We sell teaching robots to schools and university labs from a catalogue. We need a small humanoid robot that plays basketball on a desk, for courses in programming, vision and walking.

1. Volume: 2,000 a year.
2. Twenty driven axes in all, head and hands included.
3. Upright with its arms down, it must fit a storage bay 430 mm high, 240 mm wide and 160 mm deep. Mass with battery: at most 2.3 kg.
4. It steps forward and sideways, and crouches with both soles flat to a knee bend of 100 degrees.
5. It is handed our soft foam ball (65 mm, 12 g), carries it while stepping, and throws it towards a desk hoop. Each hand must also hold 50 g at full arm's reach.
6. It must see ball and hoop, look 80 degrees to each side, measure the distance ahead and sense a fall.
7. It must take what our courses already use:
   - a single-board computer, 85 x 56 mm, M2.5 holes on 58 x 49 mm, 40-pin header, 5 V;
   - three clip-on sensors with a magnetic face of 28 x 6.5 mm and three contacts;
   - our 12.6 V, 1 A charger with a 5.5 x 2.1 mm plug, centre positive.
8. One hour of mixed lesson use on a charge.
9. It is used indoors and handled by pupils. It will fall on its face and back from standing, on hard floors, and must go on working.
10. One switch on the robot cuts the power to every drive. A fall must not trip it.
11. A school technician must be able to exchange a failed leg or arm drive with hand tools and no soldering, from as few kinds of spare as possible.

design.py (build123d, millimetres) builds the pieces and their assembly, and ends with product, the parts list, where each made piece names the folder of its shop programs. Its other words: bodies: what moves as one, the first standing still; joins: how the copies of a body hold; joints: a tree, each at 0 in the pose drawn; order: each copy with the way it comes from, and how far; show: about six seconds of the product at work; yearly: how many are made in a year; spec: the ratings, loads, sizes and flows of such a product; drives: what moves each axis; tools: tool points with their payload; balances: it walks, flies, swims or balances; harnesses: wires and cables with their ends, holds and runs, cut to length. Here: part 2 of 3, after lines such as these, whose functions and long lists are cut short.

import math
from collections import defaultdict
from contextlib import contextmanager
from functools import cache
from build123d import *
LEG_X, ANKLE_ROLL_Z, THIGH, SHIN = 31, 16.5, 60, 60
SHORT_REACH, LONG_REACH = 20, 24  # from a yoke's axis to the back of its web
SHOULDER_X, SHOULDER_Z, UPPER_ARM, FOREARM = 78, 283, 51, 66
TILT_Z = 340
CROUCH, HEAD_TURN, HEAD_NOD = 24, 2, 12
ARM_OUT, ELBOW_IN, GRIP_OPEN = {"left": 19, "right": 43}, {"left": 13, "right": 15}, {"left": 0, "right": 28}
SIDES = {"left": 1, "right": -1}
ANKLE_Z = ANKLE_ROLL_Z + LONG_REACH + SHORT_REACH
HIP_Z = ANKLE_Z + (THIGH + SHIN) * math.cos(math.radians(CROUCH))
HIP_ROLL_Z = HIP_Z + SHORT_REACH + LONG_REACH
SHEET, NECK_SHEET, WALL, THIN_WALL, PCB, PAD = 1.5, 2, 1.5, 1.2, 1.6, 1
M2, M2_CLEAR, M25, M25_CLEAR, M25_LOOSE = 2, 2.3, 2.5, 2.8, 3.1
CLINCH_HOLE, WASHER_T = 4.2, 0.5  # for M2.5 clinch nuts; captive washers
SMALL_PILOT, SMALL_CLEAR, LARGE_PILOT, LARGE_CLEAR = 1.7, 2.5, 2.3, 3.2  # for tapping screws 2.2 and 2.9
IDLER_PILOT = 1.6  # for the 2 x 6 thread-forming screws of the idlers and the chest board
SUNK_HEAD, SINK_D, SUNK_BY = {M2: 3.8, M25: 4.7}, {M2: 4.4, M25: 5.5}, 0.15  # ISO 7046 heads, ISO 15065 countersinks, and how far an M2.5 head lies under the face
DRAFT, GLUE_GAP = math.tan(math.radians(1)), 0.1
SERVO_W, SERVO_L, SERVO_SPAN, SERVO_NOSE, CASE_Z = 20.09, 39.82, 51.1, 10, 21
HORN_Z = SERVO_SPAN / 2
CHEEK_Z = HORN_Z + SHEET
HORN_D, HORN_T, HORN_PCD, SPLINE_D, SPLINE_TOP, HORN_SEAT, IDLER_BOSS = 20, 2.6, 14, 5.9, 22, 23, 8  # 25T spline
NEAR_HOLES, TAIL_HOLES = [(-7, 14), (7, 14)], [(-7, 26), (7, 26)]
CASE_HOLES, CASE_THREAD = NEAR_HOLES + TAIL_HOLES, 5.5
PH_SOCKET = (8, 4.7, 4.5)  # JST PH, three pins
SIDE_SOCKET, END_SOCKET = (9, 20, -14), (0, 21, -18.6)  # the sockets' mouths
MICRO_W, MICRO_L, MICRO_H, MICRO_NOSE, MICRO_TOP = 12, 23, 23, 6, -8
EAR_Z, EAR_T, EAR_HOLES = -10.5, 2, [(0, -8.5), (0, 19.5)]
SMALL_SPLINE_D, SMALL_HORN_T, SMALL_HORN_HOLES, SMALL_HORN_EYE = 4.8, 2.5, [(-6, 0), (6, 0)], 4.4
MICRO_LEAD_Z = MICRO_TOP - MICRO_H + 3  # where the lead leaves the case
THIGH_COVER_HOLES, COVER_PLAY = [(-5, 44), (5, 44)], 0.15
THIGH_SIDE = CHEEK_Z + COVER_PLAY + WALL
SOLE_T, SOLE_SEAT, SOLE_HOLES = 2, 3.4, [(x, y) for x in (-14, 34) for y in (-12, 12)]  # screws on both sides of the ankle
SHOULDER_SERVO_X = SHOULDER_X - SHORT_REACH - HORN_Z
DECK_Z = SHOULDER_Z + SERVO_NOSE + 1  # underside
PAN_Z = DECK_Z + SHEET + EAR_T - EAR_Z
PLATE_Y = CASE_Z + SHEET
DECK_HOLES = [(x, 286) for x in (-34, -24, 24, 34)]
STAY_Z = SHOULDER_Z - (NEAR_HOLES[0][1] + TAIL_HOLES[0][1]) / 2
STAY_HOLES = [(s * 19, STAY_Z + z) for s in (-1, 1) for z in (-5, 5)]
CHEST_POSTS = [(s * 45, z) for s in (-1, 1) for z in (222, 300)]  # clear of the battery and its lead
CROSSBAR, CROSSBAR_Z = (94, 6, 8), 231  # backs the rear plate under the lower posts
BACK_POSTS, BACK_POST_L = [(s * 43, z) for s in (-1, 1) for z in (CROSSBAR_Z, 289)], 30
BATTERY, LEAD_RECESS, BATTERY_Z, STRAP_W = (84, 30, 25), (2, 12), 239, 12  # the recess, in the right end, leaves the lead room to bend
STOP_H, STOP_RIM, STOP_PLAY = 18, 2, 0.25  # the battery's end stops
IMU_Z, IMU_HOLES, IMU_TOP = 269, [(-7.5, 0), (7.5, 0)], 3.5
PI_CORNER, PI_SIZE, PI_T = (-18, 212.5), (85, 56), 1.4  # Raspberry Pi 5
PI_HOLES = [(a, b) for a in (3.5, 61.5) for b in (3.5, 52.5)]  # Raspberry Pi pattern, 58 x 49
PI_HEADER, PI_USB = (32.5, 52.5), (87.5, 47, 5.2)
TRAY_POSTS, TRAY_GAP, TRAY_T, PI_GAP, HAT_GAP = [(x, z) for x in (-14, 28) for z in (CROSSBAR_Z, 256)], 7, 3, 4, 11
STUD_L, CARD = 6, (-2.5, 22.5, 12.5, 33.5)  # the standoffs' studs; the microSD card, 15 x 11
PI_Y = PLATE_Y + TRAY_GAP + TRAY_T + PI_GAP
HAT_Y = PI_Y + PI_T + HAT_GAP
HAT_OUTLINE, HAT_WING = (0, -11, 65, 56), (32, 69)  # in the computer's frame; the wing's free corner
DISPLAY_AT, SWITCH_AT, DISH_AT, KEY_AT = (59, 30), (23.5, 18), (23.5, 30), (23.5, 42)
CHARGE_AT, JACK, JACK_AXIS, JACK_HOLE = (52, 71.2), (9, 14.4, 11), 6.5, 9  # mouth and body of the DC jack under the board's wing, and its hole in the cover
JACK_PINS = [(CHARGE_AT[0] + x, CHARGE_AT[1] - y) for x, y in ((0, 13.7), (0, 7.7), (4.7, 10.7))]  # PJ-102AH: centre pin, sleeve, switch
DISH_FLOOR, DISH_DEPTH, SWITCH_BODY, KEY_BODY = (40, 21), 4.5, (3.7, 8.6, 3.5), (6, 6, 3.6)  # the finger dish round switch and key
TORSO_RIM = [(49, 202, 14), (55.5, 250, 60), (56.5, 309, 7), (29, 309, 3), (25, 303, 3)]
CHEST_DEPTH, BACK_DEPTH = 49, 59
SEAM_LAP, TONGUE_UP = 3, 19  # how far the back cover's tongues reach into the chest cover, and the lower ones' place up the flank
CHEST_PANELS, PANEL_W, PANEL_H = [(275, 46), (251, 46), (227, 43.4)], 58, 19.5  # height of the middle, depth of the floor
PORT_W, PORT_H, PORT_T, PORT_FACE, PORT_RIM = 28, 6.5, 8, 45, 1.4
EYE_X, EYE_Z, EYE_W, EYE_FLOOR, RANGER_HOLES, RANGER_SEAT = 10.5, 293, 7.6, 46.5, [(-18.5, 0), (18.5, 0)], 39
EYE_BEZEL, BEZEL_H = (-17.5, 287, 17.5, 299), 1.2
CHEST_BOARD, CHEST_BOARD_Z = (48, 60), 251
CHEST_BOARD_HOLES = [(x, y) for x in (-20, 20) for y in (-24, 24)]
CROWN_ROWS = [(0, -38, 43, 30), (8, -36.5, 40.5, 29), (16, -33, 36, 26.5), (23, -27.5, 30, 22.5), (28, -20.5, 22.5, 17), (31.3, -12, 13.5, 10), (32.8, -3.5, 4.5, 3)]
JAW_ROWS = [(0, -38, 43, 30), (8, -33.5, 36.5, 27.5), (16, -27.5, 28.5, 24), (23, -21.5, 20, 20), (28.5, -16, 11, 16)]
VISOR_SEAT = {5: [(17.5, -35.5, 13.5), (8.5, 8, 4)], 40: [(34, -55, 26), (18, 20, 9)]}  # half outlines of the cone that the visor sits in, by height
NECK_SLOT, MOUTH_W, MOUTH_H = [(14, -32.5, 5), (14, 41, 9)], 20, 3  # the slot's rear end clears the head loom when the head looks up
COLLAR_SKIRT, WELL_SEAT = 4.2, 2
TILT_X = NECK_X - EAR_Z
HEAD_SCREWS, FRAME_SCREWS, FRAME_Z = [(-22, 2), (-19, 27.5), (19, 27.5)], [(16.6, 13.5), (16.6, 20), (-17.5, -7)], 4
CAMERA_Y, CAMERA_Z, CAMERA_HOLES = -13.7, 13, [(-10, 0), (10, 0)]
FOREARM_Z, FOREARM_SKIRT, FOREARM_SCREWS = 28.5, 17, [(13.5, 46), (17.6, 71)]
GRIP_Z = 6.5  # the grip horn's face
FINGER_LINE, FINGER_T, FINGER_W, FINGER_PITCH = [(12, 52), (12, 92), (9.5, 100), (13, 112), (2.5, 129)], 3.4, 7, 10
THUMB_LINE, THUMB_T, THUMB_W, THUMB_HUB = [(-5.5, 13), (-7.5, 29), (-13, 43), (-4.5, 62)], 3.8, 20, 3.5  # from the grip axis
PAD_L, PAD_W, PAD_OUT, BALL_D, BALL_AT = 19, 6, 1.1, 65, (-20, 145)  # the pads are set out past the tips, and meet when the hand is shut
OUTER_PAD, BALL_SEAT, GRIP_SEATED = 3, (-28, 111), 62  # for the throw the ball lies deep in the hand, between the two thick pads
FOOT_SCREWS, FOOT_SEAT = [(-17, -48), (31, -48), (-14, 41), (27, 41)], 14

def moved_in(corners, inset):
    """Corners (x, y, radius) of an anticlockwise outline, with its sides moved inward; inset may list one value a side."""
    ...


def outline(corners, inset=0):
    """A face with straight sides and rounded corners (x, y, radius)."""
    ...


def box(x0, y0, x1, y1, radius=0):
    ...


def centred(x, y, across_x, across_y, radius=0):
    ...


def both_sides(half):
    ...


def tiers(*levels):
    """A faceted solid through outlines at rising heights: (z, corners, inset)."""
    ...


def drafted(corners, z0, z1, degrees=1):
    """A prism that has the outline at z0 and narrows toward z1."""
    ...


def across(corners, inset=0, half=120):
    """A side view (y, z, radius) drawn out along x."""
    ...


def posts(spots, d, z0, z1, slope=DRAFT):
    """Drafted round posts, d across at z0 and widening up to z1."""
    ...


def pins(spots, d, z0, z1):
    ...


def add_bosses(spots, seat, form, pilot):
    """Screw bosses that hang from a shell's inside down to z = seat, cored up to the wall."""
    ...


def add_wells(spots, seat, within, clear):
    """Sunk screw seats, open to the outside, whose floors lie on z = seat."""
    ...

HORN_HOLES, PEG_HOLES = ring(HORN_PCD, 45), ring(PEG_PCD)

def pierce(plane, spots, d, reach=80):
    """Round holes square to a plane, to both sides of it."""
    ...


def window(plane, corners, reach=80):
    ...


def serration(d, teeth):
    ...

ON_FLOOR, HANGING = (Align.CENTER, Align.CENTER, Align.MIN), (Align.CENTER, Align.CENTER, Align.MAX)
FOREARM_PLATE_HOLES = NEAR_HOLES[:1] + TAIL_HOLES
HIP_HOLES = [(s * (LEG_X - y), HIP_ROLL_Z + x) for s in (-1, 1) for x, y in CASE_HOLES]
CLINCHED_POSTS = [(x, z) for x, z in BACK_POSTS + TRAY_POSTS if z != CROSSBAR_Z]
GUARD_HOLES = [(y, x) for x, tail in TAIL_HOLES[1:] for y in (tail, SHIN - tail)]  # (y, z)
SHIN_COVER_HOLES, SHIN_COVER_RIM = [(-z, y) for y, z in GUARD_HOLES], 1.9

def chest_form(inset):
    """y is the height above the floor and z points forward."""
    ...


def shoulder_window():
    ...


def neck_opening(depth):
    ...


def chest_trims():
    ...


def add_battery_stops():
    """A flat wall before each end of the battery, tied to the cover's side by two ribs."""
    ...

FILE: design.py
def make_chest_cover():
    with BuildPart() as part:
        add(chest_form(0))
        add(chest_form(WALL), mode=Mode.SUBTRACT)
        add(chest_trims(), mode=Mode.SUBTRACT)
        add_battery_stops()
        for z, floor in CHEST_PANELS:
            add(drafted(centred(0, z, PORT_W + 2 * PORT_RIM, PORT_H + 2 * PORT_RIM, 4.6), floor - 0.2, max(floor, PORT_FACE) + 0.3, 3))
        with BuildSketch(Plane.XY.offset(41)):
            with Locations([(0, z) for z, _ in CHEST_PANELS]):
                SlotOverall(PORT_W + 0.5, PORT_H + 0.5)
            with Locations((-EYE_X, EYE_Z), (EYE_X, EYE_Z)):
                RectangleRounded(EYE_W + 0.4, EYE_W + 0.4, 1)
        extrude(amount=10, mode=Mode.SUBTRACT)
        add_bosses(CHEST_POSTS, PLATE_Y, chest_form, LARGE_PILOT)
        add_bosses([(x, y + CHEST_BOARD_Z) for x, y in CHEST_BOARD_HOLES], PORT_FACE - PORT_T, chest_form, IDLER_PILOT)
        add_bosses([(x, EYE_Z) for x, _ in RANGER_HOLES], RANGER_SEAT, chest_form, SMALL_PILOT)
    return part.part


@cache
def back_form(inset):
    """y is the height above the floor and z points backward, so x runs to the robot's right."""
    rim = both_sides(TORSO_RIM)
    with BuildPart() as form:
        add(tiers((-inset, rim, inset), (53 - 0.2 * inset, rim, inset + 0.7), (57 - 0.7 * inset, rim, 2.2 + 0.75 * inset), (BACK_DEPTH - inset, rim, 5 + 0.3 * inset)))
        add(on_back(DISH_AT) * drafted(moved_in(centred(0, 0, *DISH_FLOOR, 4), -0.65 * inset), -DISH_DEPTH - inset, 1, -24), mode=Mode.SUBTRACT)
    return form.part


def back_trims():
    side_vent = across([(224, -1, 0), (258, -1, 0), (256, 18, 5), (228, 18, 8)])
    return [shoulder_window(), neck_opening(27), side_vent, drafted(box(-70, 190, 70, 218), -1, 31, 3), drafted(box(-36, 190, 36, 211, 4), -1, 56.5, 3)]


def back_pockets():
    """Where the camera's plug goes in, and where its cable comes back."""
    plug = -PI_CORNER[0] - PI_USB[1]
    return [drafted(box(plug - 8, 299, plug + 8, 320, 1), PI_Y + PI_USB[2] - 4.3, 65, -3), drafted(box(45, 298, 70, 320, 1), 30, 65, -3)]


def on_back(spot):
    """A place on the expansion board, as a plane in the back cover."""
    return Plane((-PI_CORNER[0] - spot[1], PI_CORNER[1] + spot[0], BACK_DEPTH))


def charge_hole(reach=5):
    """In the left wall, before the DC jack."""
    x, y, _ = on_back(CHARGE_AT).origin
    return Plane((x, y, HAT_Y - JACK_AXIS), z_dir=(-1, 0, 0)) * posts([(0, 0)], JACK_HOLE, 0, reach)[0]


def add_seam_tongues():
    """Ribs at the hips and under the shoulders that run on inside the chest cover, so that the two rims stay on each other in a fall."""
    (x0, y0, _), (x1, y1, _), (_, top, _) = TORSO_RIM[:3]
    flank = Vector(x1 - x0, y1 - y0).normalized()
    seats = [(Vector(x0, y0) + flank * TONGUE_UP, Vector(-flank.Y, flank.X)), (Vector(41, top), Vector(0, -1))]
    lip = WALL + COVER_PLAY + 0.05
    side = [(lip + 0.6, -SEAM_LAP, 0), (lip + 1.8, -SEAM_LAP, 0), (lip + 1.9, 0, 0), (lip + 2.8, 57, 0), (2.9, 57, 0), (1.4, 53, 0), (0.7, 0, 0), (lip, 0, 0), (lip + 0.05, 1 - SEAM_LAP, 0)]
    for spot, inward in seats:
        at = Plane(spot, inward, (0, 0, 1))
        rib = at * (Solid.extrude(Plane.XZ.offset(-2) * outline(side), (0, -4, 0)) & drafted(box(0, -0.5, 6, 0.5), -SEAM_LAP, BACK_DEPTH, -0.55))
        add([rib, rib.mirror(Plane.YZ)])


def make_back_cover():
    with BuildPart() as part:
        add(back_form(0))
        add(back_form(WALL), mode=Mode.SUBTRACT)
        for cut in back_trims() + back_pockets():
            add(cut, mode=Mode.SUBTRACT)
        add_wells(BACK_POSTS, PLATE_Y + BACK_POST_L, back_form(WALL / 2), M25_CLEAR + 0.1)
        window(on_back(DISPLAY_AT), box(-11.8, -5.4, 11.8, 5.4, 0.5), 2)
        for spot, (along, wide, _) in ((SWITCH_AT, SWITCH_BODY), (KEY_AT, KEY_BODY)):
            window(on_back(spot).offset(-DISH_DEPTH), centred(0, 0, wide + 1.2, along + 1.2, 0.5), 2)
        add(charge_hole(), mode=Mode.SUBTRACT)
        add_seam_tongues()
        with BuildSketch(Plane.XY.offset(BACK_DEPTH)):
            with Locations((on_back(DISH_AT).origin.X, 257.5), (0, 287)):  # the lower row lies over the 5 V converters
                with GridLocations(5, 0, 9, 1):
                    SlotOverall(12, 2.2, rotation=90)
        extrude(amount=-2, mode=Mode.SUBTRACT)
    return part.part


def collar_pocket():
    return drafted(box(-12.2, -5.2, 12.2, 5.2, 3), -COLLAR_SKIRT, 0)


def make_neck_collar():
    """z = 0 is the pan horn's face; the neck bracket clamps its floor."""
    with BuildPart() as part:
        add(drafted(box(-13.6, -6.6, 13.6, 6.6, 2.5), -COLLAR_SKIRT, 8, 0.6))
        add([collar_pocket(), drafted(box(-12.15, -5.1, 12.15, 5.1, 0.6), THIN_WALL, 9, -0.6)], mode=Mode.SUBTRACT)
        pierce(Plane.XY, SMALL_HORN_HOLES, M2_CLEAR)
        pierce(Plane.XY, [(0, 0)], SMALL_HORN_EYE)
    return part.part


def egg(z, front, rear, half):
    """A level section of the head: narrow at the face, full behind."""
    shape = [(0, 0), (0.46, 0.06), (0.82, 0.25), (1, 0.58), (0.9, 0.81), (0.53, 0.955), (0, 1)]
    points = shape + [(-a, b) for a, b in shape[-2:0:-1]]
    points = points[6:] + points[:6]
    return Wire([Edge.make_spline([Vector(a * half, front + b * (rear - front), z) for a, b in points], periodic=True, parameters=[0, 16, 32, 51, 78, 97, 112, 127, 146, 173, 192, 208, 224])])


def head_form(rows, inset):
    sections = []
    for k, (z, front, rear, half) in enumerate(rows):
        a, b = rows[max(k - 1, 0)], rows[min(k + 1, len(rows) - 1)]
        lean = math.atan2(a[3] - b[3], b[0] - a[0])
        step = 1.1 * inset * math.cos(lean)
        sections.append(egg(z - inset * math.sin(lean), front + step, rear - step, half - step))
    return Solid.make_loft(sections)


@cache
def crown_form(inset):
    return head_form(CROWN_ROWS, inset)


@cache
def jaw_form(inset):
    """Its room runs on past the seam, as its bosses do."""
    with BuildPart() as form:
        add(head_form(JAW_ROWS, inset))
        if inset:
            extrude(form.faces().sort_by(Axis.Z)[0], 6)
    return form.part


def visor_seat(inset):
    return tiers(*((z, both_sides(half), inset) for z, half in VISOR_SEAT.items()))


def mouth_notch(inset=0):
    half = MOUTH_W / 2 - inset
    return Solid.extrude(Plane.XZ.offset(28) * outline([(-half - 0.3, -1, 0), (half + 0.3, -1, 0), (half, MOUTH_H - inset, 1.5), (-half, MOUTH_H - inset, 1.5)]), (0, -20, 0))


def make_crown():
    with BuildPart() as part:
        add(crown_form(0))
        add(crown_form(WALL), mode=Mode.SUBTRACT)
        add([visor_seat(0), mouth_notch()], mode=Mode.SUBTRACT)
        add_bosses(HEAD_SCREWS, WELL_SEAT, crown_form, SMALL_PILOT)
    return part.part


def make_visor():
    with BuildPart() as part:
        add(crown_form(0))
        add(crown_form(WALL), mode=Mode.SUBTRACT)
        add(visor_seat(GLUE_GAP), mode=Mode.INTERSECT)
    return part.part


def make_mouth_lens():
    with BuildPart() as part:
        add(crown_form(0))
        add(crown_form(WALL), mode=Mode.SUBTRACT)
        add(mouth_notch(GLUE_GAP), mode=Mode.INTERSECT)
    return part.part


def neck_slot():
    return drafted(both_sides(NECK_SLOT), 1.5, 40, -1)


JAW_WELLS = [(-x, y) for x, y in HEAD_SCREWS]


def make_jaw():
    """Drawn upside down, so x runs to the robot's right. The neck swings through its slot."""
    with BuildPart() as part:
        add(jaw_form(0))
        add(jaw_form(WALL), mode=Mode.SUBTRACT)
        add_wells(JAW_WELLS, -WELL_SEAT, jaw_form(WALL / 2), SMALL_CLEAR)
        for x, y in FRAME_SCREWS:  # a rib ties each boss to the wall; two pass under the frame's side
            add(drafted(centred(-x - math.copysign(11.5, x), y, 20, 1), 9 if x > 0 else 0.5, 30, -0.6) & jaw_form(WALL / 2))
        (x, near), (_, far) = FRAME_SCREWS[:2]
        add(drafted(box(-x - 0.5, near + 1.5, -x + 0.5, far - 1.5), 1 - FRAME_Z, 30, -0.6) & jaw_form(WALL / 2))
        add_bosses([(-x, y) for x, y in FRAME_SCREWS], -FRAME_Z, jaw_form, SMALL_PILOT)
        add(neck_slot(), mode=Mode.SUBTRACT)
    return part.part


# ================================================================ Circuit boards
def hat_plan():
    (x0, y0, x1, y1), (x, y) = HAT_OUTLINE, HAT_WING
    return [(x0, y0, 3), (x1, y0, 3), (x1, y, 3), (x, y, 3), (x, y1, 2), (x0, y1, 3)]


def make_expansion_board():
    with BuildPart() as part:
        extrude(outline(hat_plan()), PCB)
        pierce(Plane.XY, PI_HOLES, 2.7)
        pierce(Plane.XY, JACK_PINS, 1.6)
    return part.part


def make_chest_board():
    with BuildPart() as part:
        with BuildSketch():
            RectangleRounded(*CHEST_BOARD, 3)
        extrude(amount=PCB)
        pierce(Plane.XY, CHEST_BOARD_HOLES, 2.7)
    return part.part


# ================================================================ Bought units
def make_servo_case():
    """Three-part case round a brushed motor, four spur stages, two ball bearings, potentiometer and driver."""
    half, tail, (row, thick, deep) = SERVO_W / 2, SERVO_L - SERVO_NOSE, PH_SOCKET
    plan = [(-half, -SERVO_NOSE, 4), (half, -SERVO_NOSE, 4), (half, tail, 2), (-half, tail, 2)]
    with BuildPart() as part:
        extrude(outline(plan, 0.25), CASE_Z, both=True)
        for z0, z1 in ((-CASE_Z, -8.7), (-8.3, 14.8), (15.2, CASE_Z)):
            extrude(Pos(0, 0, z0) * outline(plan), z1 - z0)
        add(pins([(0, 0)], IDLER_BOSS, 0.5 - HORN_Z, -CASE_Z))
        chamfer(part.edges().sort_by(Axis.Z)[0], 0.4)
        add(pins([(0, 0)], 9.6, 18, CASE_Z) + pins([(0, 0)], 6.05, 6, 18), mode=Mode.SUBTRACT)
        for s in (-1, 1):
            pierce(Plane.XY.offset(s * CASE_Z), CASE_HOLES, M2, CASE_THREAD)
            window(Plane.YZ.offset(s * SIDE_SOCKET[0]), box(SIDE_SOCKET[1] - thick / 2, SIDE_SOCKET[2] - row / 2, SIDE_SOCKET[1] + thick / 2, SIDE_SOCKET[2] + row / 2), deep)
        window(Plane(END_SOCKET), box(-row / 2, -thick / 2, row / 2, thick / 2), deep)
    return part.part


def make_servo_shaft():
    with BuildPart() as part:
        add(pins([(0, 0)], 6, 6.05, 18.5))
        extrude(Pos(0, 0, 18.5) * serration(SPLINE_D, 25), SPLINE_TOP - 18.5)
        pierce(Plane.XY.offset(SPLINE_TOP), [(0, 0)], 3, 6)
    return part.part


def make_drive_horn():
    with BuildPart() as part:
        add(pins([(0, 0)], HORN_D, HORN_Z - HORN_T, HORN_Z) + pins([(0, 0)], 9, 18.6, HORN_Z))
        chamfer(part.edges().sort_by(Axis.Z)[-1], 0.4)
        extrude(Pos(0, 0, SPLINE_TOP) * serration(SPLINE_D + 0.02, 25), -5, mode=Mode.SUBTRACT)
        add(pins([(0, 0)], 6, HORN_SEAT, HORN_Z), mode=Mode.SUBTRACT)
        pierce(Plane.XY, [(0, 0)], 3.2)
        pierce(Plane.XY, HORN_HOLES, M2)
    return part.part


def make_micro_case():
    with BuildPart() as part:
        extrude(Pos(0, 0, MICRO_TOP) * outline(box(-MICRO_W / 2, -MICRO_NOSE, MICRO_W / 2, MICRO_L - MICRO_NOSE, 1)), -MICRO_H)
        extrude(Pos(0, 0, EAR_Z) * outline(box(-MICRO_W / 2, EAR_HOLES[0][1] - 2.3, MICRO_W / 2, EAR_HOLES[1][1] + 2.3, 3)), -EAR_T)
        add(pins([(0, 0)], 11.5, MICRO_TOP, -4.2) + pins([(0, 6.5)], 5.5, MICRO_TOP, -4.2))
        add(pins([(0, 0)], 4.95, -12, 0), mode=Mode.SUBTRACT)
        pierce(Plane.XY, EAR_HOLES, 2.3)
    return part.part


def make_micro_shaft():
    with BuildPart() as part:
        add(pins([(0, 0)], 4.9, -11.95, -4))
        extrude(Pos(0, 0, -4) * serration(SMALL_SPLINE_D, 20), 3)
        pierce(Plane.XY, [(0, 0)], M2, 6)
    return part.part


def make_small_horn():
    with BuildPart() as part:
        with BuildSketch():
            SlotOverall(17, 5.5)
        extrude(amount=-SMALL_HORN_T)
        Cylinder(3.6, 3.9, align=HANGING)
        extrude(Pos(0, 0, -1) * serration(SMALL_SPLINE_D + 0.02, 20), -4, mode=Mode.SUBTRACT)
        pierce(Plane.XY, [(0, 0)], 2.2)
        pierce(Plane.XY, SMALL_HORN_HOLES, M2)
    return part.part


def make_screw(d, length, head, height, point=0.12):
    """Pan head with cross recess; a tapping screw has a long point."""
    tip = d * (0.09 if point > 0.5 else 0.38)
    with BuildPart() as part:
        with BuildSketch(Plane.XZ):
            Polygon((0, -length), (tip, -length), (d / 2, d * point - length), (d / 2, 0), (head / 2, 0), (head / 2, 0.45 * height), (0.3 * head, height), (0, height), align=None)
        revolve(axis=Axis.Z)
        with BuildSketch(Plane.XY.offset(height)):
            Rectangle(0.5 * head, 0.13 * head)
            Rectangle(0.13 * head, 0.5 * head)
        extrude(amount=-0.6 * height, mode=Mode.SUBTRACT)
    return part.part


def make_sunk_screw(d, length):
    head, sink = SUNK_HEAD[d], SINK_D[d]
    with BuildPart() as part:
        with BuildSketch(Plane.XZ):
            Polygon((0, -length), (d / 2, -length), (d / 2, (d - sink) / 2), (head / 2, (head - sink) / 2), (head / 2, 0), (0, 0), align=None)
        revolve(axis=Axis.Z)
        with BuildSketch():
            Rectangle(0.5 * head, 0.13 * head)
            Rectangle(0.13 * head, 0.5 * head)
        extrude(amount=-0.8, mode=Mode.SUBTRACT)
    return part.part


def make_nut():
    with BuildPart() as part:
        with BuildSketch():
            RegularPolygon(2, 6, major_radius=False)
            Circle(M2 / 2, mode=Mode.SUBTRACT)
        extrude(amount=1.6)
    return part.part


def make_washer_screw(d, length, head, height, washer):
    with BuildPart() as part:
        Cylinder(washer / 2, WASHER_T, align=ON_FLOOR)
        with Locations((0, 0, WASHER_T)):
            add(make_screw(d, length, head, height))
    return part.part


def make_clinch_nut():
    with BuildPart() as part:
        Cylinder(3.15, 1.5, align=ON_FLOOR)
        Cylinder(CLINCH_HOLE / 2, 0.9, align=HANGING)
        Hole(M25 / 2)
    return part.part


def tapped_depth(length, stud):
    return 5.5 if stud else length


def make_standoff(length, stud):
    with BuildPart() as part:
        with BuildSketch():
            RegularPolygon(2.25, 6, major_radius=False)
        extrude(amount=length)
        if stud:
            Cylinder(M25 / 2, stud, align=HANGING)
        pierce(Plane.XY.offset(length), [(0, 0)], M25, tapped_depth(length, stud))
    return part.part


HEADER_PINS = [(PI_HEADER[0] + 2.54 * (k - 9.5), PI_HEADER[1] + 1.27 * s) for k in range(20) for s in (-1, 1)]  # 40 pins, 2.54 pitch
HEADER_BASE, HEADER_TAIL, CHIP_TOP, FAN_SOCKET, FAN_LEAD = 2.5, 1.6, 3.4, (62, 33, 3.4), (52, 18, 6)


def header_outline():
    return outline(box(PI_HEADER[0] - 25.4, PI_HEADER[1] - 2.5, PI_HEADER[0] + 25.4, PI_HEADER[1] + 2.5))


def make_computer():
    """Board with Ethernet, USB, HDMI and power sockets, processor, memory, fan socket, header and card."""
    blocks = [(66.5, 2.3, 88, 18.2, 13.5), (70.5, 21.8, PI_USB[0], 36.2, 15.6), (70.5, 39.8, PI_USB[0], 54.2, 15.6), (6.7, -1, 15.7, 6.4, 3.2), (22.5, -1, 29, 6.5, 3), (36, -1, 42.5, 6.5, 3),
              (24.5, 14.5, 41.5, 31.5, CHIP_TOP - PI_T), (26, 34, 40, 44, 1), (FAN_SOCKET[0], 29.7, 66, 36.3, 4)]
    with BuildPart() as part:
        extrude(outline(box(0, 0, *PI_SIZE, 3)), PI_T)
        pierce(Plane.XY, PI_HOLES, 2.7)
        for *plan, height in blocks:
            extrude(Pos(0, 0, PI_T) * outline(box(*plan)), height)
        extrude(outline(box(1.5, 22, 13, 34)), -1.4)
        extrude(outline(box(*CARD, 0.8)), -1)
        extrude(Pos(0, 0, PI_T) * header_outline(), HEADER_BASE)
        with Locations([(x, y, -HEADER_TAIL) for x, y in HEADER_PINS]):
            Box(0.64, 0.64, HEADER_TAIL + PI_T + 8.5, align=ON_FLOOR)
        with Locations([(PI_USB[0], y, z) for y in (29, PI_USB[1]) for z in (PI_USB[2], 13.6)]):
            Box(18, 12.1, 4.6, mode=Mode.SUBTRACT)  # USB-A
        with Locations(FAN_SOCKET):
            Box(5, 5.2, 3, mode=Mode.SUBTRACT)  # JST SH, four pins
    return part.part


def make_header_socket():
    with BuildPart() as part:
        extrude(header_outline(), HAT_GAP - HEADER_BASE)
        with Locations(HEADER_PINS):
            Box(0.7, 0.7, 7, align=ON_FLOOR, mode=Mode.SUBTRACT)
    return part.part


def make_cooler():
    with BuildPart() as part:
        extrude(outline(box(12, 12, FAN_LEAD[0], 40, 2)), 1)
        extrude(outline(box(26, 13, FAN_LEAD[0], 39, 2)), 6.5)
        for y in range(13, 40, 3):
            extrude(outline(box(13, y, 24.5, y + 1)), 6.5)
        with BuildSketch(Plane((39, 26, 6.5))):
            Circle(11.5)
            with PolarLocations(8, 7):
                Rectangle(8, 0.8, rotation=25, mode=Mode.SUBTRACT)
            Circle(5, mode=Mode.SUBTRACT)
        extrude(amount=-5, mode=Mode.SUBTRACT)
    return part.part


def make_display():
    with BuildPart() as part:
        Box(10, 23, 8, align=ON_FLOOR)
    return part.part


def make_switch():
    """Its knob ends 2 under the back's face."""
    with BuildPart() as part:
        Box(*SWITCH_BODY, align=ON_FLOOR)
        with Locations((0, 1, 0)):
            Box(2, 2, 6.5, align=ON_FLOOR)
    return part.part


def make_key():
    with BuildPart() as part:
        Box(*KEY_BODY, align=ON_FLOOR)
        Cylinder(1.75, 7, align=ON_FLOOR)
    return part.part


def make_charge_socket():
    """For a 5.5 x 2.1 barrel plug, centre positive; its origin lies on the board under the mouth."""
    mouth = Plane((0, 0, JACK_AXIS), z_dir=(0, -1, 0))
    with BuildPart() as part:
        Box(*JACK, align=(Align.CENTER, Align.MAX, Align.MIN))
        pierce(mouth, [(0, 0)], 6.5, 9)
        add(mouth * pins([(0, 0)], 2, 1.5, 9)[0])
    return part.part


def make_battery():
    with BuildPart() as part:
        Box(*BATTERY)
        fillet(part.edges().filter_by(Axis.X), 2)
        with Locations((-BATTERY[0] / 2, BATTERY[1] / 2, 0)):
            Box(2 * LEAD_RECESS[0], 2 * LEAD_RECESS[1], BATTERY[2], mode=Mode.SUBTRACT)
    return part.part


def make_strap():
    loop = [(-BATTERY[1] / 2 - PAD - SHEET, -BATTERY[2] / 2, 0.3), (BATTERY[1] / 2, -BATTERY[2] / 2, 2), (BATTERY[1] / 2, BATTERY[2] / 2, 2), (-BATTERY[1] / 2 - PAD - SHEET, BATTERY[2] / 2, 0.3)]
    with BuildPart() as part:
        extrude(Plane.YZ * outline(loop, -PAD), STRAP_W / 2, both=True)
        window(Plane.YZ, loop)
    return part.part


CAMERA_SOCKET, IMU_SOCKET, RANGER_SOCKET = (0, 0, -2.5), (0, 8, IMU_TOP + 2), (0, 0, -4.5)


def make_camera():
    with BuildPart() as part:
        extrude(outline(box(-13, -7, 13, 7, 2)), PCB)
        Box(13.5, 13.5, 5, align=ON_FLOOR)
        Cylinder(6, 13, align=ON_FLOOR)  # M12 lens
        chamfer(part.edges().sort_by(Axis.Z)[-1], 1.2)
        Box(6.4, 4.2, -CAMERA_SOCKET[2], align=HANGING)
        Box(5.2, 3, -CAMERA_SOCKET[2], align=HANGING, mode=Mode.SUBTRACT)  # JST SH, four pins
        pierce(Plane.XY.offset(13), [(0, 0)], 5, 0.6)
        pierce(Plane.XY, CAMERA_HOLES, M2_CLEAR)
    return part.part


def make_inertial_sensor():
    with BuildPart() as part:
        extrude(Pos(0, 0, IMU_TOP) * outline(box(-10.5, -8, 10.5, 8, 1.5)), -PCB)
        add(pins(IMU_HOLES, 4.5, 0, IMU_TOP))
        extrude(Pos(0, 0, IMU_TOP) * outline(box(-2, -4, 2, 0)), 0.9)
        extrude(Pos(0, 0, IMU_TOP) * outline(box(-3.2, 3.8, 3.2, 8)), 4)
        with Locations(IMU_SOCKET):
            Box(5.2, 5, 3, mode=Mode.SUBTRACT)  # JST SH, four pins
        pierce(Plane.XY, IMU_HOLES, M2_CLEAR)
    return part.part


def make_range_finder():
    with BuildPart() as part:
        extrude(outline(box(-21.5, -3.5, 21.5, 3.5, 3)), -WALL)
        extrude(Pos(0, 0, RANGER_SOCKET[2]) * outline(box(-15, -4.3, 15, 4.3, 1)), 9)
        for s in (-1, 1):
            extrude(Pos(s * EYE_X, 0, 0) * outline(box(-EYE_W / 2, -EYE_W / 2, EYE_W / 2, EYE_W / 2, 0.9)), EYE_FLOOR + BEZEL_H - RANGER_SEAT)
        with Locations(RANGER_SOCKET):
            Box(4.2, 3, 5, mode=Mode.SUBTRACT)  # JST SH, three pins
        pierce(Plane.XY, RANGER_HOLES, SMALL_CLEAR)
    return part.part


def make_sensor_port():
    """Two magnets, and three sunk contact pads for a module's spring pins."""
    with BuildPart() as part:
        with BuildSketch():
            SlotOverall(PORT_W, PORT_H)
        extrude(amount=PORT_T)
        pierce(Plane.XY.offset(PORT_T), [(-9, 0), (9, 0)], 4, 0.4)
        pierce(Plane.XY.offset(PORT_T), [(-2.54, 0), (0, 0), (2.54, 0)], 1.8, 0.4)
    return part.part


PLUG_TAIL = (-12, 0, 14)


def make_camera_plug():
    """Angled USB-A plug; its origin is the socket's mouth."""
    with BuildPart() as part:
        extrude(Plane.XZ * outline([(PLUG_TAIL[0], 11.5, 0.5), (-3, 9, 2), (29, 9, 2), (29, 22, 2), (-2, 22, 3), (PLUG_TAIL[0], 16.5, 0.5)]), 4.5, both=True)
        Box(12, 4.5, 9, align=HANGING)  # USB-A
        Box(14.6, 7.4, 11, align=ON_FLOOR)
        with Locations([(27, s * 4.5, z) for s in (-1, 1) for z in (13.2, 17.8)]):
            Box(2.4, 1.6, 2, mode=Mode.SUBTRACT)  # latch windows of its shell
    return part.part


def pad_place(line, thickness, side, segment=-1):
    """The frame of a pad in the middle of one face of a finger's segment."""
    a, b = Vector(*line[segment - 1]), Vector(*line[segment])
    normal = Vector(0, 0, side).cross(b - a).normalized()
    return frame((a + b) / 2 + normal * thickness / 2, (b - a).normalized(), normal)


def make_ball():
    """Plain sponge with a basketball's seams; the padded tips of the right hand sink into it."""
    radius, seams = BALL_D / 2, Rot(20, 25, 50)
    with BuildPart() as part:
        Sphere(radius)
        for at, girth, depth in [(Pos(), 1, 0.5), (Rot(90, 0, 0), 1, 0.45)] + [(Rot(0, 90, 0) * Pos(0, 0, s * 0.6 * radius), 0.8, 0.4) for s in (-1, 1)]:
            with Locations(seams * at):
                Torus(girth * radius, depth, mode=Mode.SUBTRACT)
    return part.part


# ================================================================ Where each copy goes, on which link, and in which order
places, bodies, joins, joints, drives, order = defaultdict(list), defaultdict(list, torso=[]), [], [], [], []
servos, frames, anchors, benches = {}, {}, {}, [order]
FLIP, HALF_TURN = Rot(0, 180, 0), Rot(0, 0, 180)
UP, DOWN, FRONT, BACK = (0, 0, 1), (0, 0, -1), (0, -1, 0), (0, 1, 0)
BUS_DRIVE, HEAD_DRIVE, HAND_DRIVE = (dict(rated=round(stall / 3, 2), peak=stall, speed=speed, brake=False) for stall, speed in ((1.67, 300), (0.16, 550), (0.3, 460)))  # rated is taken as a third of stall


def frame(origin, y, z):
    return Plane(origin, Vector(y).cross(Vector(z)), z).location


def point(at, *local):
    return [round(v, 3) for v in (at * Pos(*local)).position]


def way(at, *local):
    return [round(v, 6) for v in (at * Pos(*local)).position - at.position]


def copy(piece, body, at):
    places[piece].append(at)
    bodies[body].append(f"{piece}-{len(places[piece])}")
    return bodies[body][-1]


def step(names, comes_from, travel):
    benches[-1].append({"put": names, "from": list(comes_from), "travel": travel} if any("put" in s for s in benches[-1]) else {"put": names})


def put(piece, body, at, local=UP, travel=40):
    """One copy, which comes from a direction of its own frame."""
    name = copy(piece, body, at)
    step([name], way(at, *local), travel)
    return name


def fasten(piece, body, at, spots, z, travel=12):
    """Screws, nuts or standoffs that bear on the plane z of a frame. Machine screws come with a dry nylon locking patch; no liquid threadlocker comes near the plastics"""
    step([copy(piece, body, at * Pos(x, y, z)) for x, y in spots], way(at, *UP), travel)


def press_in(piece, into, at, spots, z, body="torso"):
    """Clinch nuts."""
    fasten(piece, body, at, spots, z, 5)
    joins.extend([name, into, "press"] for name in benches[-1][-1]["put"])


@contextmanager
def group(name):
    benches.append([])
    yield
    order.append({"group": name, "steps": benches.pop()})


def servo(joint, kind, case_on, case_at, shaft_on, shaft_at, local=UP, travel=50):
    pair = [copy(f"{kind} case", case_on, case_at), copy(f"{kind} shaft", shaft_on, shaft_at)]
    step(pair, way(case_at, *local), travel)
    servos[joint] = (pair[0], case_at)
    drives.append({"joint": joint, "by": pair, **{"Servo": BUS_DRIVE, "Head servo": HEAD_DRIVE, "Hand servo": HAND_DRIVE}[kind]})


def horns(body, at, idler=True):
    put("Drive horn", body, at, travel=12)
    fasten("Screw M3x6", body, at, [(0, 0)], HORN_SEAT)
    if idler:
        put("Idler", body, at * Pos(0, 0, -HORN_Z), DOWN, 12)


def small_horn(body, at):
    put("Small horn", body, at, travel=10)
    fasten("Screw M2x4", body, at, [(0, 0)], 0)


def screw_cheeks(body, at):
    fasten("Screw M2x4", body, at, HORN_HOLES, CHEEK_Z)
    fasten("Idler screw", body, at * FLIP, HORN_HOLES, CHEEK_Z)


def hang_plates(piece, body, at, joint):
    """A link's two plates, each screwed to its horn or idler as soon as it is put."""
    names = []
    for face, screw in ((Pos(), "Screw M2x4"), (FLIP, "Idler screw")):
        names.append(put(piece, body, at * face))
        fasten(screw, body, joint * face, HORN_HOLES, CHEEK_Z)
    return names


def bolt_cross(body, at):
    """A short yoke on the pegs of a long one, web to web."""
    fasten("Screw M2x4", body, at, HORN_HOLES, SHEET)


def screw_case(body, at, spots):
    for face in (at, at * FLIP):
        fasten("Screw M2x6", body, face, spots, PLATE_Y)

def hinge(name, on, moves, at, axis, low, high, posed=0, **more):
    """low and high count from the upright robot; after names the limbs that must first move out of the way."""
    joints.append({"name": name, "type": "hinge", "on": on, "moves": moves, "at": point(at, 0, 0, 0), "axis": list(axis), "range": [low - posed, high - posed], **more})


def build_head():
    turned = Rot(0, 0, HEAD_TURN)
    neck, head = turned * Pos(0, 0, PAN_Z), turned * Pos(0, 0, TILT_Z) * Rot(HEAD_NOD, 0, 0)
    tilt, horn = turned * frame((TILT_X, 0, TILT_Z), DOWN, (1, 0, 0)), head * frame((TILT_X, 0, 0), DOWN, (1, 0, 0))
    camera = head * frame((0, CAMERA_Y, CAMERA_Z), UP, FRONT)
    frames.update(neck=turned, head=head, camera=camera, pan=frame((0, 0, PAN_Z), FRONT, UP))
    hinge("head pan", "torso", "neck", neck, UP, -90, 90, HEAD_TURN)
    hinge("head tilt", "neck", "head", head, way(head, 1, 0, 0), -68, 62, HEAD_NOD)
    with group("crown"):
        crown = put("Crown", "head", head)
        joins.append([put("Visor", "head", head), crown, "glue"])
        joins.append([put("Mouth lens", "head", head, FRONT), crown, "glue"])
    with group("head"):
        servo("head pan", "Head servo", "torso", frames["pan"], "neck", neck)
        small_horn("neck", neck)
        put("Neck collar", "neck", neck)
        put("Neck bracket", "neck", neck * Pos(0, 0, THIN_WALL))
        fasten("Screw M2x6", "neck", neck, SMALL_HORN_HOLES, THIN_WALL + NECK_SHEET)
        servo("head tilt", "Head servo", "neck", tilt, "head", horn, DOWN)
        fasten("Screw M2x4", "neck", tilt * FLIP, EAR_HOLES, EAR_T - EAR_Z)
        small_horn("head", horn)
        benches[-1].append({"put": [copy("Head frame", "head", head)], "path": [way(head, 2.5, 0, 0), way(head, 0, 0, 40)]})
        fasten("Screw M2x4", "head", horn, SMALL_HORN_HOLES, SHEET)
        put("Camera", "head", camera)
        fasten("Screw M2x4", "head", camera, CAMERA_HOLES, PCB)
        step([copy("Jaw", "head", head * FLIP)], DOWN, 90)
        fasten("Tapping screw 2.2x9.5", "head", head, FRAME_SCREWS, FRAME_Z + SHEET)
        step(["@crown"], way(head, *UP), 40)
        fasten("Tapping screw 2.2x6.5", "head", head * FLIP, JAW_WELLS, WALL - WELL_SEAT, 25)


def build_leg(side):
    s, lean = SIDES[side], math.radians(CROUCH)
    hip, thigh, shin, ankle, foot = (f"{side} {link}" for link in ("hip", "thigh", "shin", "ankle", "foot"))
    x, inward = s * LEG_X, (-s, 0, 0)
    upper = frame((x, 0, HIP_Z), (0, -math.sin(lean), -math.cos(lean)), inward)
    knee = upper * Pos(0, THIGH, 0)
    lower = frame(knee.position, (0, math.sin(lean), -math.cos(lean)), inward)
    hip_yoke, ankle_yoke, roll_yoke = frame((x, 0, HIP_Z), DOWN, inward), frame((x, 0, ANKLE_Z), UP, inward), frame((x, 0, ANKLE_ROLL_Z), DOWN, FRONT)
    roll, floor, forward = frame((x, 0, ANKLE_ROLL_Z), (s, 0, 0), FRONT), Pos(x, 0, 0), Rot(0, -s * 90, 0)
    astride = {f"{other} shoulder roll": 90 - ARM_OUT[other] for other in SIDES} | {f"{other} hip roll": 18 for other in SIDES if other != side}
    frames.update({hip: hip_yoke, thigh: upper, shin: lower})
    hinge(f"{side} hip roll", "torso", hip, Pos(x, 0, HIP_ROLL_Z), (0, -s, 0), -15, 45, after=astride)
    hinge(f"{side} hip pitch", hip, thigh, upper, (-1, 0, 0), -30, 90, CROUCH)
    hinge(f"{side} knee", thigh, shin, knee, (1, 0, 0), 0, 120, 2 * CROUCH)
    hinge(f"{side} ankle pitch", shin, ankle, ankle_yoke, (-1, 0, 0), -60, 60, CROUCH)
    hinge(f"{side} ankle roll", ankle, foot, roll, (0, -s, 0), -30, 30, after=astride)
    with group(f"{foot} bracket"):
        bracket_at = floor * Rot(0, 0, 90 - s * 90)
        anchors[foot] = put("Foot bracket", foot, bracket_at)
        press_in("Clinch nut", anchors[foot], bracket_at, SOLE_HOLES, SOLE_SEAT + SHEET, foot)
    with group(foot):
        servo(f"{side} ankle roll", "Servo", foot, roll, ankle, roll_yoke)
        step([f"@{foot} bracket"], DOWN, 40)
        screw_case(foot, roll, CASE_HOLES)
        horns(ankle, roll_yoke)
        put("Long yoke", ankle, roll_yoke, FRONT)
        screw_cheeks(ankle, roll_yoke)
        put(f"{side.title()} sole", foot, floor, DOWN)
        fasten("Sunk screw M2.5x8", foot, floor * FLIP, [(-s * a, b) for a, b in SOLE_HOLES], -SUNK_BY)
        put(f"{side.title()} foot shell", foot, floor, travel=50)
        fasten("Tapping screw 2.2x6.5", foot, floor * FLIP, [(-s * a, b) for a, b in FOOT_SCREWS], WALL - FOOT_SEAT, 25)
        yoke_name = put("Short yoke", ankle, ankle_yoke, BACK)
        bolt_cross(ankle, floor * Pos(0, 0, ANKLE_Z - SHORT_REACH))
    with group(f"{side} leg"):
        servo(f"{side} knee", "Servo", shin, lower, thigh, knee)
        ear_behind, far_holes = lower * Pos(0, SHIN / 2, 0) * Rot(0, 0, 90 - s * 90) * Pos(0, -SHIN / 2, 0), [(a, SHIN - b) for a, b in NEAR_HOLES]
        put("Shin plate", shin, ear_behind * Pos(0, 0, CASE_Z))
        fasten("Screw M2x6", shin, lower, NEAR_HOLES, PLATE_Y)
        servo(f"{side} ankle pitch", "Servo", shin, lower * Pos(0, SHIN, 0) * HALF_TURN, ankle, ankle_yoke, DOWN)
        fasten("Screw M2x6", shin, lower, far_holes, PLATE_Y)
        anchors[shin] = put("Shin plate", shin, ear_behind * Pos(0, 0, -PLATE_Y), DOWN)
        fasten("Screw M2x6", shin, lower * FLIP, NEAR_HOLES + far_holes, PLATE_Y)
        fasten("Screw M2x6", shin, lower, [(s * b, a) for a, b in GUARD_HOLES], PLATE_Y)
        put("Shin guard", shin, lower * forward)
        for face, front in ((lower, -s), (lower * FLIP, s)):
            fasten("Screw M2x8", shin, face, [(front * b, a) for a, b in GUARD_HOLES], PLATE_Y + COVER_PLAY + WALL)
        horns(thigh, knee)
        horns(ankle, ankle_yoke)
        step([f"@{foot}"], DOWN, 40)
        screw_cheeks(ankle, ankle_yoke)
        joins.append([put("Joint cap", ankle, ankle_yoke * FLIP * Pos(0, 0, CHEEK_Z)), yoke_name, "press"])
        anchors[thigh] = hang_plates("Thigh plate", thigh, upper, knee)[0]
        servo(f"{side} hip pitch", "Servo", thigh, upper, hip, hip_yoke, FRONT)
        screw_case(thigh, upper, CASE_HOLES)
        put("Thigh cover", thigh, upper * forward)
        for face in (upper, upper * FLIP):
            fasten("Sunk screw M2x4", thigh, face, THIGH_COVER_HOLES, THIGH_SIDE)
        horns(hip, hip_yoke)
        cover = lower * FLIP * Pos(0, SHIN / 2, PLATE_Y) * Rot(0, 0, 90 - s * 90) * Pos(0, -SHIN / 2, 0)
        put("Shin cover", shin, cover)
        fasten("Screw M2x8", shin, cover, SHIN_COVER_HOLES, WALL)


def build_arm(side):
    s, out = SIDES[side], math.radians(ARM_OUT[side])
    bent, title = out - math.radians(ELBOW_IN[side]), side.title()
    shoulder, arm, forearm, thumb = (f"{side} {link}" for link in ("shoulder", "upper arm", "forearm", "thumb"))
    yoke_at = frame((s * SHOULDER_X, 0, SHOULDER_Z), (s, 0, 0), FRONT)
    upper = frame(yoke_at.position, (s * math.sin(out), 0, -math.cos(out)), FRONT)
    elbow = upper * Pos(0, UPPER_ARM, 0)
    lower = frame(elbow.position, (s * math.sin(bent), 0, -math.cos(bent)), FRONT)
    grip = lower * Pos(0, FOREARM, GRIP_Z)
    opened = grip * Rot(0, 0, -s * GRIP_OPEN[side])
    hub = opened * Pos(0, 0, THUMB_HUB) * FLIP
    raised, spread = {f"{side} shoulder pitch": 90}, {f"{side} shoulder roll": 90 - ARM_OUT[side]}
    frames.update({shoulder: yoke_at, arm: upper, forearm: lower})
    hinge(f"{side} shoulder pitch", "torso", shoulder, Pos(s * (SHOULDER_X - SHORT_REACH), 0, SHOULDER_Z), (-1, 0, 0), -80, 160)
    hinge(f"{side} shoulder roll", shoulder, arm, upper, (0, -s, 0), 0, 180, ARM_OUT[side], after=raised)
    hinge(f"{side} elbow", arm, forearm, elbow, (0, s, 0), -90, 90, ELBOW_IN[side], after=spread)
    hinge(f"{side} grip", forearm, thumb, grip, (0, s, 0), 0, 70, GRIP_OPEN[side], after=raised)
    with group(f"{side} elbow servo"):
        servo(f"{side} elbow", "Servo", forearm, lower, arm, elbow)
        outward = lower * Rot(0, 90 + s * 90, 0)
        put("Forearm plate", forearm, outward * Pos(0, 0, CASE_Z))
        fasten("Screw M2x6", forearm, outward, FOREARM_PLATE_HOLES, PLATE_Y)
        put("Forearm plate", forearm, outward * Pos(0, 0, -PLATE_Y), DOWN)
        fasten("Screw M2x6", forearm, outward * FLIP, [(-a, b) for a, b in FOREARM_PLATE_HOLES], PLATE_Y)
    with group(f"{side} arm"):
        anchors[forearm] = put(f"{title} rear forearm", forearm, lower * FLIP)
        servo(f"{side} grip", "Hand servo", forearm, grip * HALF_TURN, thumb, opened)
        fasten("Tapping screw 2.2x6.5", forearm, grip * HALF_TURN, EAR_HOLES, EAR_Z, 20)
        small_horn(thumb, opened)
        blade = put(f"{title} thumb", thumb, hub, DOWN)
        fasten("Screw M2x6", thumb, opened, SMALL_HORN_HOLES, THUMB_HUB)
        line, tip = [(s * a, b) for a, b in THUMB_LINE], Pos(0, PAD_OUT)
        for z, segment, shift in ((THUMB_W / 2, -2, Pos(0, -2) * Rot(0, 0, 90)), (THUMB_W / 4, -1, tip), (THUMB_W * 3 / 4, -1, tip)):
            face = Pos(0, 0, z) * pad_place(line, THUMB_T - 2 * z * DRAFT, -s, segment) * Rot(0, -s, 0) * shift
            joins.append([put("Finger pad", thumb, hub * face, travel=5), blade, "glue"])
        fingers = put("Fingers", forearm, lower * Rot(0, -s * 90, 0), (s, 0, 0))
        line = [(-s * a, b) for a, b in FINGER_LINE]
        for z in (-FINGER_PITCH, 0, FINGER_PITCH):
            joins.append([put("Outer finger pad" if z else "Finger pad", forearm, lower * Pos(0, 0, z) * pad_place(line, FINGER_T, -s) * tip, (-s, 0, 0)), fingers, "glue"])
        joins.append([put("Palm pad", forearm, lower * pad_place(line, FINGER_T, -s, -2), (-s, 0, 0)), fingers, "glue"])
        step([f"@{side} elbow servo"], FRONT, 60)
        put(f"{title} front forearm", forearm, lower)
        fasten("Tapping screw 2.2x9.5", forearm, lower * FLIP, [(s * a, b) for a, b in FOREARM_SCREWS], WALL, 40)
        horns(arm, elbow)
        plates = hang_plates("Arm plate", arm, upper, elbow)
        anchors[arm] = plates[1]
        servo(f"{side} shoulder roll", "Servo", arm, upper, shoulder, yoke_at, FRONT)
        screw_case(arm, upper, CASE_HOLES)
        horns(shoulder, yoke_at)
        for end, face, plate in zip(("front", "rear"), (upper, upper * FLIP), plates):
            joins.append([put(f"{title} {end} arm cover", arm, face * Pos(0, 0, CHEEK_Z)), plate, "press"])


CHEST, REAR = frame((0, 0, 0), UP, FRONT), frame((0, 0, 0), UP, BACK)
COMPUTER = frame((PI_CORNER[0], PI_Y, PI_CORNER[1]), (1, 0, 0), BACK)
HAT, PLUG = COMPUTER * Pos(0, 0, PI_T + HAT_GAP), Pos(*point(COMPUTER, *PI_USB))
IMU, RANGER = CHEST * Pos(0, IMU_Z, PLATE_Y), CHEST * Pos(0, EYE_Z, RANGER_SEAT)


def build_torso():
    deck = put("Deck", "torso", Pos())
    for face in (CHEST, REAR):
        press_in("Clinch nut", deck, face, DECK_HOLES, SHEET - CASE_Z)
    for side, s in SIDES.items():
        at = frame((s * SHOULDER_SERVO_X, 0, SHOULDER_Z), DOWN, (s, 0, 0))
        with group(f"{side} shoulder servo"):
            stay = put("Shoulder stay", "torso", Pos(0, 0, STAY_Z) * Rot(0, 90 - s * 90, 0))
            press_in("Clinch nut", stay, REAR, [(x, z) for x, z in STAY_HOLES if s * x < 0], SHEET - CASE_Z)
            servo(f"{side} shoulder pitch", "Servo", "torso", at, f"{side} shoulder", at)
            fasten("Screw M2x6", "torso", at * FLIP, [(x, y) for x, y in CASE_HOLES if s * x < 0], PLATE_Y)
        order.append({"put": [f"@{side} shoulder servo"], "path": [[-s * 4, 0, 0], [0, 0, -50]]})
        fasten("Screw M2x6", "torso", at, NEAR_HOLES, PLATE_Y)
        horns(f"{side} shoulder", at, idler=False)
    step(["@head"], UP, 40)
    for spot, outward in zip(EAR_HOLES, (FRONT, BACK)):
        put("Nut M2", "torso", frames["pan"] * Pos(*spot, EAR_Z), outward, 15)
    fasten("Screw M2x6", "torso", frames["pan"] * FLIP, EAR_HOLES, PAN_Z - DECK_Z)
    with group("rear plate"):
        press_in("Clinch nut", put("Rear plate", "torso", REAR * Pos(0, 0, CASE_Z)), CHEST, CLINCHED_POSTS, -CASE_Z)
        put("Crossbar", "torso", REAR * Pos(0, CROSSBAR_Z, CASE_Z), DOWN)
        fasten("Screw M2.5x6", "torso", REAR, [(x, z) for x, z in TRAY_POSTS if z == CROSSBAR_Z], PLATE_Y)
    step(["@rear plate"], BACK, 40)
    fasten("Screw M2.5x5", "torso", REAR, DECK_HOLES, PLATE_Y)
    for side, s in SIDES.items():
        frames[f"{side} hip roll"] = frame((s * LEG_X, 0, HIP_ROLL_Z), UP, FRONT)
        servo(f"{side} hip roll", "Servo", "torso", frames[f"{side} hip roll"] * Rot(0, 0, s * 90), f"{side} hip", frames[f"{side} hip roll"])
        fasten("Screw M2x6", "torso", REAR, [(x, z) for x, z in HIP_HOLES if s * x < 0], PLATE_Y)
    with group("front plate"):
        plate = put("Front plate", "torso", CHEST * Pos(0, 0, CASE_Z))
        joins.append([put("Battery pad", "torso", REAR * Pos(0, BATTERY_Z, -CASE_Z)), plate, "glue"])
        put("Inertial sensor", "torso", IMU)
        fasten("Screw M2x6", "torso", IMU, IMU_HOLES, IMU_TOP)
    step(["@front plate"], FRONT, 40)
    fasten("Screw M2x6", "torso", CHEST, HIP_HOLES, PLATE_Y)
    fasten("Screw M2.5x5", "torso", CHEST, DECK_HOLES + STAY_HOLES, PLATE_Y)
    belly = Pos(0, BATTERY[1] / 2 + PAD - CASE_Z, BATTERY_Z)
    battery, strap = put("Battery", "torso", belly, (1, 0, 0), 100), copy("Battery strap", "torso", belly)
    order.append({"put": [strap], "in_place": "tied"})
    joins.extend([[strap, battery, "tie"], [strap, plate, "tie"]])  # hook-and-loop, which opens again
    for s in SIDES.values():
        joins.append([put("Battery end pad", "torso", frame((s * BATTERY[0] / 2, -STOP_RIM - STOP_H / 2, BATTERY_Z), UP, (s, 0, 0)), travel=10), battery, "glue"])


def hang_limbs(side):
    hip, shoulder, s = f"{side} hip", f"{side} shoulder", SIDES[side]
    with group(hip):
        put("Long yoke", hip, frames[f"{side} hip roll"])
        yoke_name = put("Short yoke", hip, frames[hip], BACK)
        bolt_cross(hip, Pos(s * LEG_X, 0, HIP_Z + SHORT_REACH) * FLIP)
        step([f"@{side} leg"], DOWN, 40)
        screw_cheeks(hip, frames[hip])
        joins.append([put("Joint cap", hip, frames[hip] * FLIP * Pos(0, 0, CHEEK_Z)), yoke_name, "press"])
    horns(hip, frames[f"{side} hip roll"])
    step([f"@{hip}"], DOWN, 40)
    screw_cheeks(hip, frames[f"{side} hip roll"])
    yoke_name = put("Short yoke", shoulder, frames[shoulder], BACK)
    fasten("Screw M2x4", shoulder, servos[f"{side} shoulder pitch"][1], HORN_HOLES, CHEEK_Z)
    step([f"@{side} arm"], (s, 0, 0), 40)
    screw_cheeks(shoulder, frames[shoulder])
    for face in (frames[shoulder], frames[shoulder] * FLIP):
        joins.append([put("Joint cap", shoulder, face * Pos(0, 0, CHEEK_Z)), yoke_name, "press"])


def close_torso():
    with group("chest board"):
        at = REAR * Pos(0, CHEST_BOARD_Z, PORT_T - PORT_FACE)
        board = put("Chest board", "torso", at)
        for z, _ in CHEST_PANELS:
            joins.append([put("Sensor port", "torso", CHEST * Pos(0, z, PORT_FACE - PORT_T)), board, "solder"])
    with group("chest"):
        put("Chest cover", "torso", CHEST)
        step(["@chest board"], BACK, 50)
        fasten("Idler screw", "torso", at, CHEST_BOARD_HOLES, PCB)  # short and blunt, for the shallow bosses behind the lowest panel
        put("Range finder", "torso", RANGER, DOWN, 50)
        fasten("Tapping screw 2.2x6.5", "torso", RANGER * FLIP, RANGER_HOLES, WALL)
    step(["@chest"], FRONT, 60)
    fasten("Tapping screw 2.9x9.5", "torso", REAR, CHEST_POSTS, -CASE_Z, 60)
    with group("expansion board"):
        board = put("Expansion board", "torso", HAT)
        joins.append([put("Header socket", "torso", COMPUTER * Pos(0, 0, PI_T + HEADER_BASE), DOWN), board, "solder"])
        joins.append([put("Charge socket", "torso", HAT * Pos(*CHARGE_AT, 0) * FLIP), board, "solder"])
        for piece, spot in (("Voltage display", DISPLAY_AT), ("Power switch", SWITCH_AT), ("Push key", KEY_AT)):
            joins.append([put(piece, "torso", HAT * Pos(*spot, PCB)), board, "solder"])
    tray = [(-x, z) for x, z in TRAY_POSTS]
    fasten("Short standoff", "torso", REAR, tray, PLATE_Y)
    with group("tray"):
        put("Insulating plate", "torso", COMPUTER * Pos(0, 0, -PI_GAP - TRAY_T))
        fasten("Sunk screw M2.5x12", "torso", COMPUTER * FLIP, [(-a, b) for a, b in PI_HOLES], PI_GAP + TRAY_T - SUNK_BY, 15)
        fasten("Spacer", "torso", COMPUTER, PI_HOLES, -PI_GAP)
    step(["@tray"], BACK, 40)
    fasten("Tray screw", "torso", REAR, tray, PI_Y - PI_GAP)
    computer = put("Computer", "torso", COMPUTER)
    fasten("Board standoff", "torso", COMPUTER, PI_HOLES, PI_T)
    joins.append([put("Cooler", "torso", COMPUTER * Pos(0, 0, CHIP_TOP)), computer, "glue"])  # by its adhesive thermal pad
    step(["@expansion board"], BACK, 30)
    fasten("Screw M2.5x6", "torso", HAT, PI_HOLES, PCB)
    fasten("Cover standoff", "torso", REAR, BACK_POSTS, PLATE_Y)
    put("Back cover", "torso", REAR, travel=70)
    fasten("Screw M2.5x6", "torso", REAR, BACK_POSTS, PLATE_Y + BACK_POST_L + WALL)
    joins.append([put("Camera plug", "torso", PLUG, travel=12), computer, "press"])  # held by the socket's springs and pulled by hand


build_head()
for limb_side in SIDES:
    build_leg(limb_side)
    build_arm(limb_side)
build_torso()
for limb_side in SIDES:
    hang_limbs(limb_side)
close_torso()
BALL = frames["right forearm"] * Pos(*BALL_AT, 0)
BALL_WAY = Vector(BALL_AT) - Vector(BALL_SEAT)
BALL_SINKS, GRIP_WIDER = round(BALL_WAY.length), GRIP_SEATED - GRIP_OPEN["right"]
put("Ball", "ball", BALL, BACK)
joints.append({"name": "ball release", "type": "slide", "on": "right forearm", "moves": "ball", "at": point(BALL, 0, 0, 0), "axis": way(BALL, *BALL_WAY.normalized()), "range": [-BALL_SINKS, 150],
               "after": {"right grip": GRIP_WIDER}, "comes_out": True, "holds_by": ["Right thumb-1", "Ball-1"]})


# Rail      Source                                               Volts  Amps  Feeds
# VBAT      battery, XT30, 15 A fuse, transistor and switch      11.1   12    expansion board; the switch cuts every drive
# V_<joint> a 1.5 A resettable fuse for each bus servo           11.1   0.85  one servo, on wires and contacts of its own that bear its 2.5 A at stall: legs J6 and J5, arms J4 and J3
# CHARGE    DC jack J10, ideal diode and 2 A fuse                12.6   1     battery; no current flows back to the jack
# +5V       step-down converter on the expansion board           5.1    5     computer by its header, and +3V3: 3.64 A at most; fan and camera from the computer
# +5V_SERVO a second step-down converter                         5      5     VHEAD and VHANDS only: 3.9 A with all four servos at stall
# VHEAD     1.1 A resettable fuse from +5V_SERVO                 5      0.5   pan J8 and tilt J9
# VHANDS    1.5 A resettable fuse from +5V_SERVO                 5      0.8   the grips, by the arms' looms
# +3V3      regulator on the expansion board                     3.3    0.2   bus buffers; by J7 the chest board, inertial sensor and range finder; the ports through a resistor and a 0.1 A fuse
# Each bus servo holds its own driver and potentiometer and answers on BUS; the head and hand servos take pulses, each on a line of its own.
harnesses = []
LIMB_PORTS = {"left": {"leg": "J6", "arm": "J4"}, "right": {"leg": "J5", "arm": "J3"}}
LIMB_PINS = {"leg": {"hip roll": (1, 3, 4), "hip pitch": (2, 5, 6), "knee": (14, 7, 8), "ankle pitch": (15, 9, 10), "ankle roll": (16, 11, 12)},
             "arm": {"shoulder pitch": (2, 5, 6), "shoulder roll": (7, 9, 10), "elbow": (8, 11, 12), "grip": (1, 3, 4)}}  # JST PHD: ground, supply, signal
SERVO_AMPS, HAND_AMPS, HEAD_AMPS, BATTERY_AMPS = 0.85, 0.4, 0.25, 12  # at rated torque
USB_CORES, CAMERA_AMPS = {"VBUS": "red", "D-": "white", "D+": "green", "GND": "black"}, 0.12  # USB-A pins 1 to 4
NAPE = (-2, 8, 332)  # where the head loom is tied to the tilt servo
SENSOR_BUS = {"GND": "black", "+3V3": "red", "SDA": "yellow", "SCL": "green"}
LEAD = dict(hip_roll=41, left_tail=26, right_tail=39, hip=105, hip_pitch=50, knee=80, to_knee=26, to_ankle=23, ankle=105, foot=25,
            left_pitch=110, right_pitch=85, left_bar=90, right_bar=90, left_shoulder=140, right_shoulder=135, shoulder_roll=54, elbow=71, to_elbow=29, grip=45,
            battery=75, sensors=120, inertial=65, range=55, fan=20, pan=85, tilt=31, neck=83, tilt_port=52, camera=9.5, nod=53, jacket=3, camera_plug=118)  # free lengths


def socket(on, by, at, spot, out, row):
    return {"on": on, "by": by, "at": point(at, *spot), "out": way(at, *out), "row": way(at, *row), "keyed": "numbered sleeve"}


def port(reference):
    """A socket of the expansion board, which is plugged last."""
    return {"board": "Expansion board-1", "ref": reference, "after": "@expansion board", "keyed": "numbered sleeve"}


def chest_port(reference):
    return {"board": "Chest board-1", "ref": reference}


def side_socket(joint, sign):
    (case, at), (x, y, z) = servos[joint], SIDE_SOCKET
    return socket(case, "JST PH 3", at, (sign * x, y, z), (sign, 0, 0), UP)


def end_socket(joint):
    case, at = servos[joint]
    return socket(case, "JST PH 3", at, END_SOCKET, DOWN, (1, 0, 0))


def micro_lead(joint, x, y):
    """A micro servo's own lead, which leaves a wall of its case beside the floor."""
    case, at = servos[joint]
    out, row = ((math.copysign(1, x), 0, 0), BACK) if x else (FRONT, (1, 0, 0))
    return socket(case, "lead", at, (x, y, MICRO_LEAD_Z), out, row)


def tie(on, spot, along, at=Pos()):
    return {"tie": on, "at": point(at, *spot), "along": way(at, *along)}


def black(rail, signal):
    return dict.fromkeys(("GND", rail, signal), "black")


def cores(first, last, colours, size, amps, first_pins=(1, 2, 3, 4)):
    """Wires to the last end's pins in turn; colours names each net's."""
    return [[net, f"{first}.{first_pins[k]}", f"{last}.{k + 1}", f"{size} silicone {colour}", amps if net.startswith(("GND", "V", "+")) else 0.01] for k, (net, colour) in enumerate(colours.items())]


def lead(name, after, first, last, via, colours, size, amps):
    harnesses.append({"name": name, "after": after, "ends": {"a": first, "b": last}, "runs": [["a", *via, "b"]], "wires": cores("a", "b", colours, size, amps)})


def servo_nets(side, joint):
    """A limb servo's supply and signal."""
    name = f"{side} {joint}".upper().replace(" ", "_")
    return ("VHANDS", name) if joint == "grip" else (f"V_{name}", "BUS")


def braid(*via):
    return {"via": list(via), "cover": "braid"}


def loom(side, limb, after, ends, holds, runs):
    """Three wires from the board to each servo of a limb. It is tied to every link that it passes, and wears a braid across the joints."""
    wires = []
    for end, (joint, board_pins) in zip(ends, LIMB_PINS[limb].items()):
        size, amps = ("AWG28", HAND_AMPS) if joint == "grip" else ("AWG26", SERVO_AMPS)
        wires += cores("board", end, black(*servo_nets(side, joint)), size, amps, board_pins)
    harnesses.append({"name": f"{side.title()} {limb} loom", "after": after, "ends": {"board": port(LIMB_PORTS[side][limb]), **ends}, "holds": holds, "runs": runs, "wires": wires})
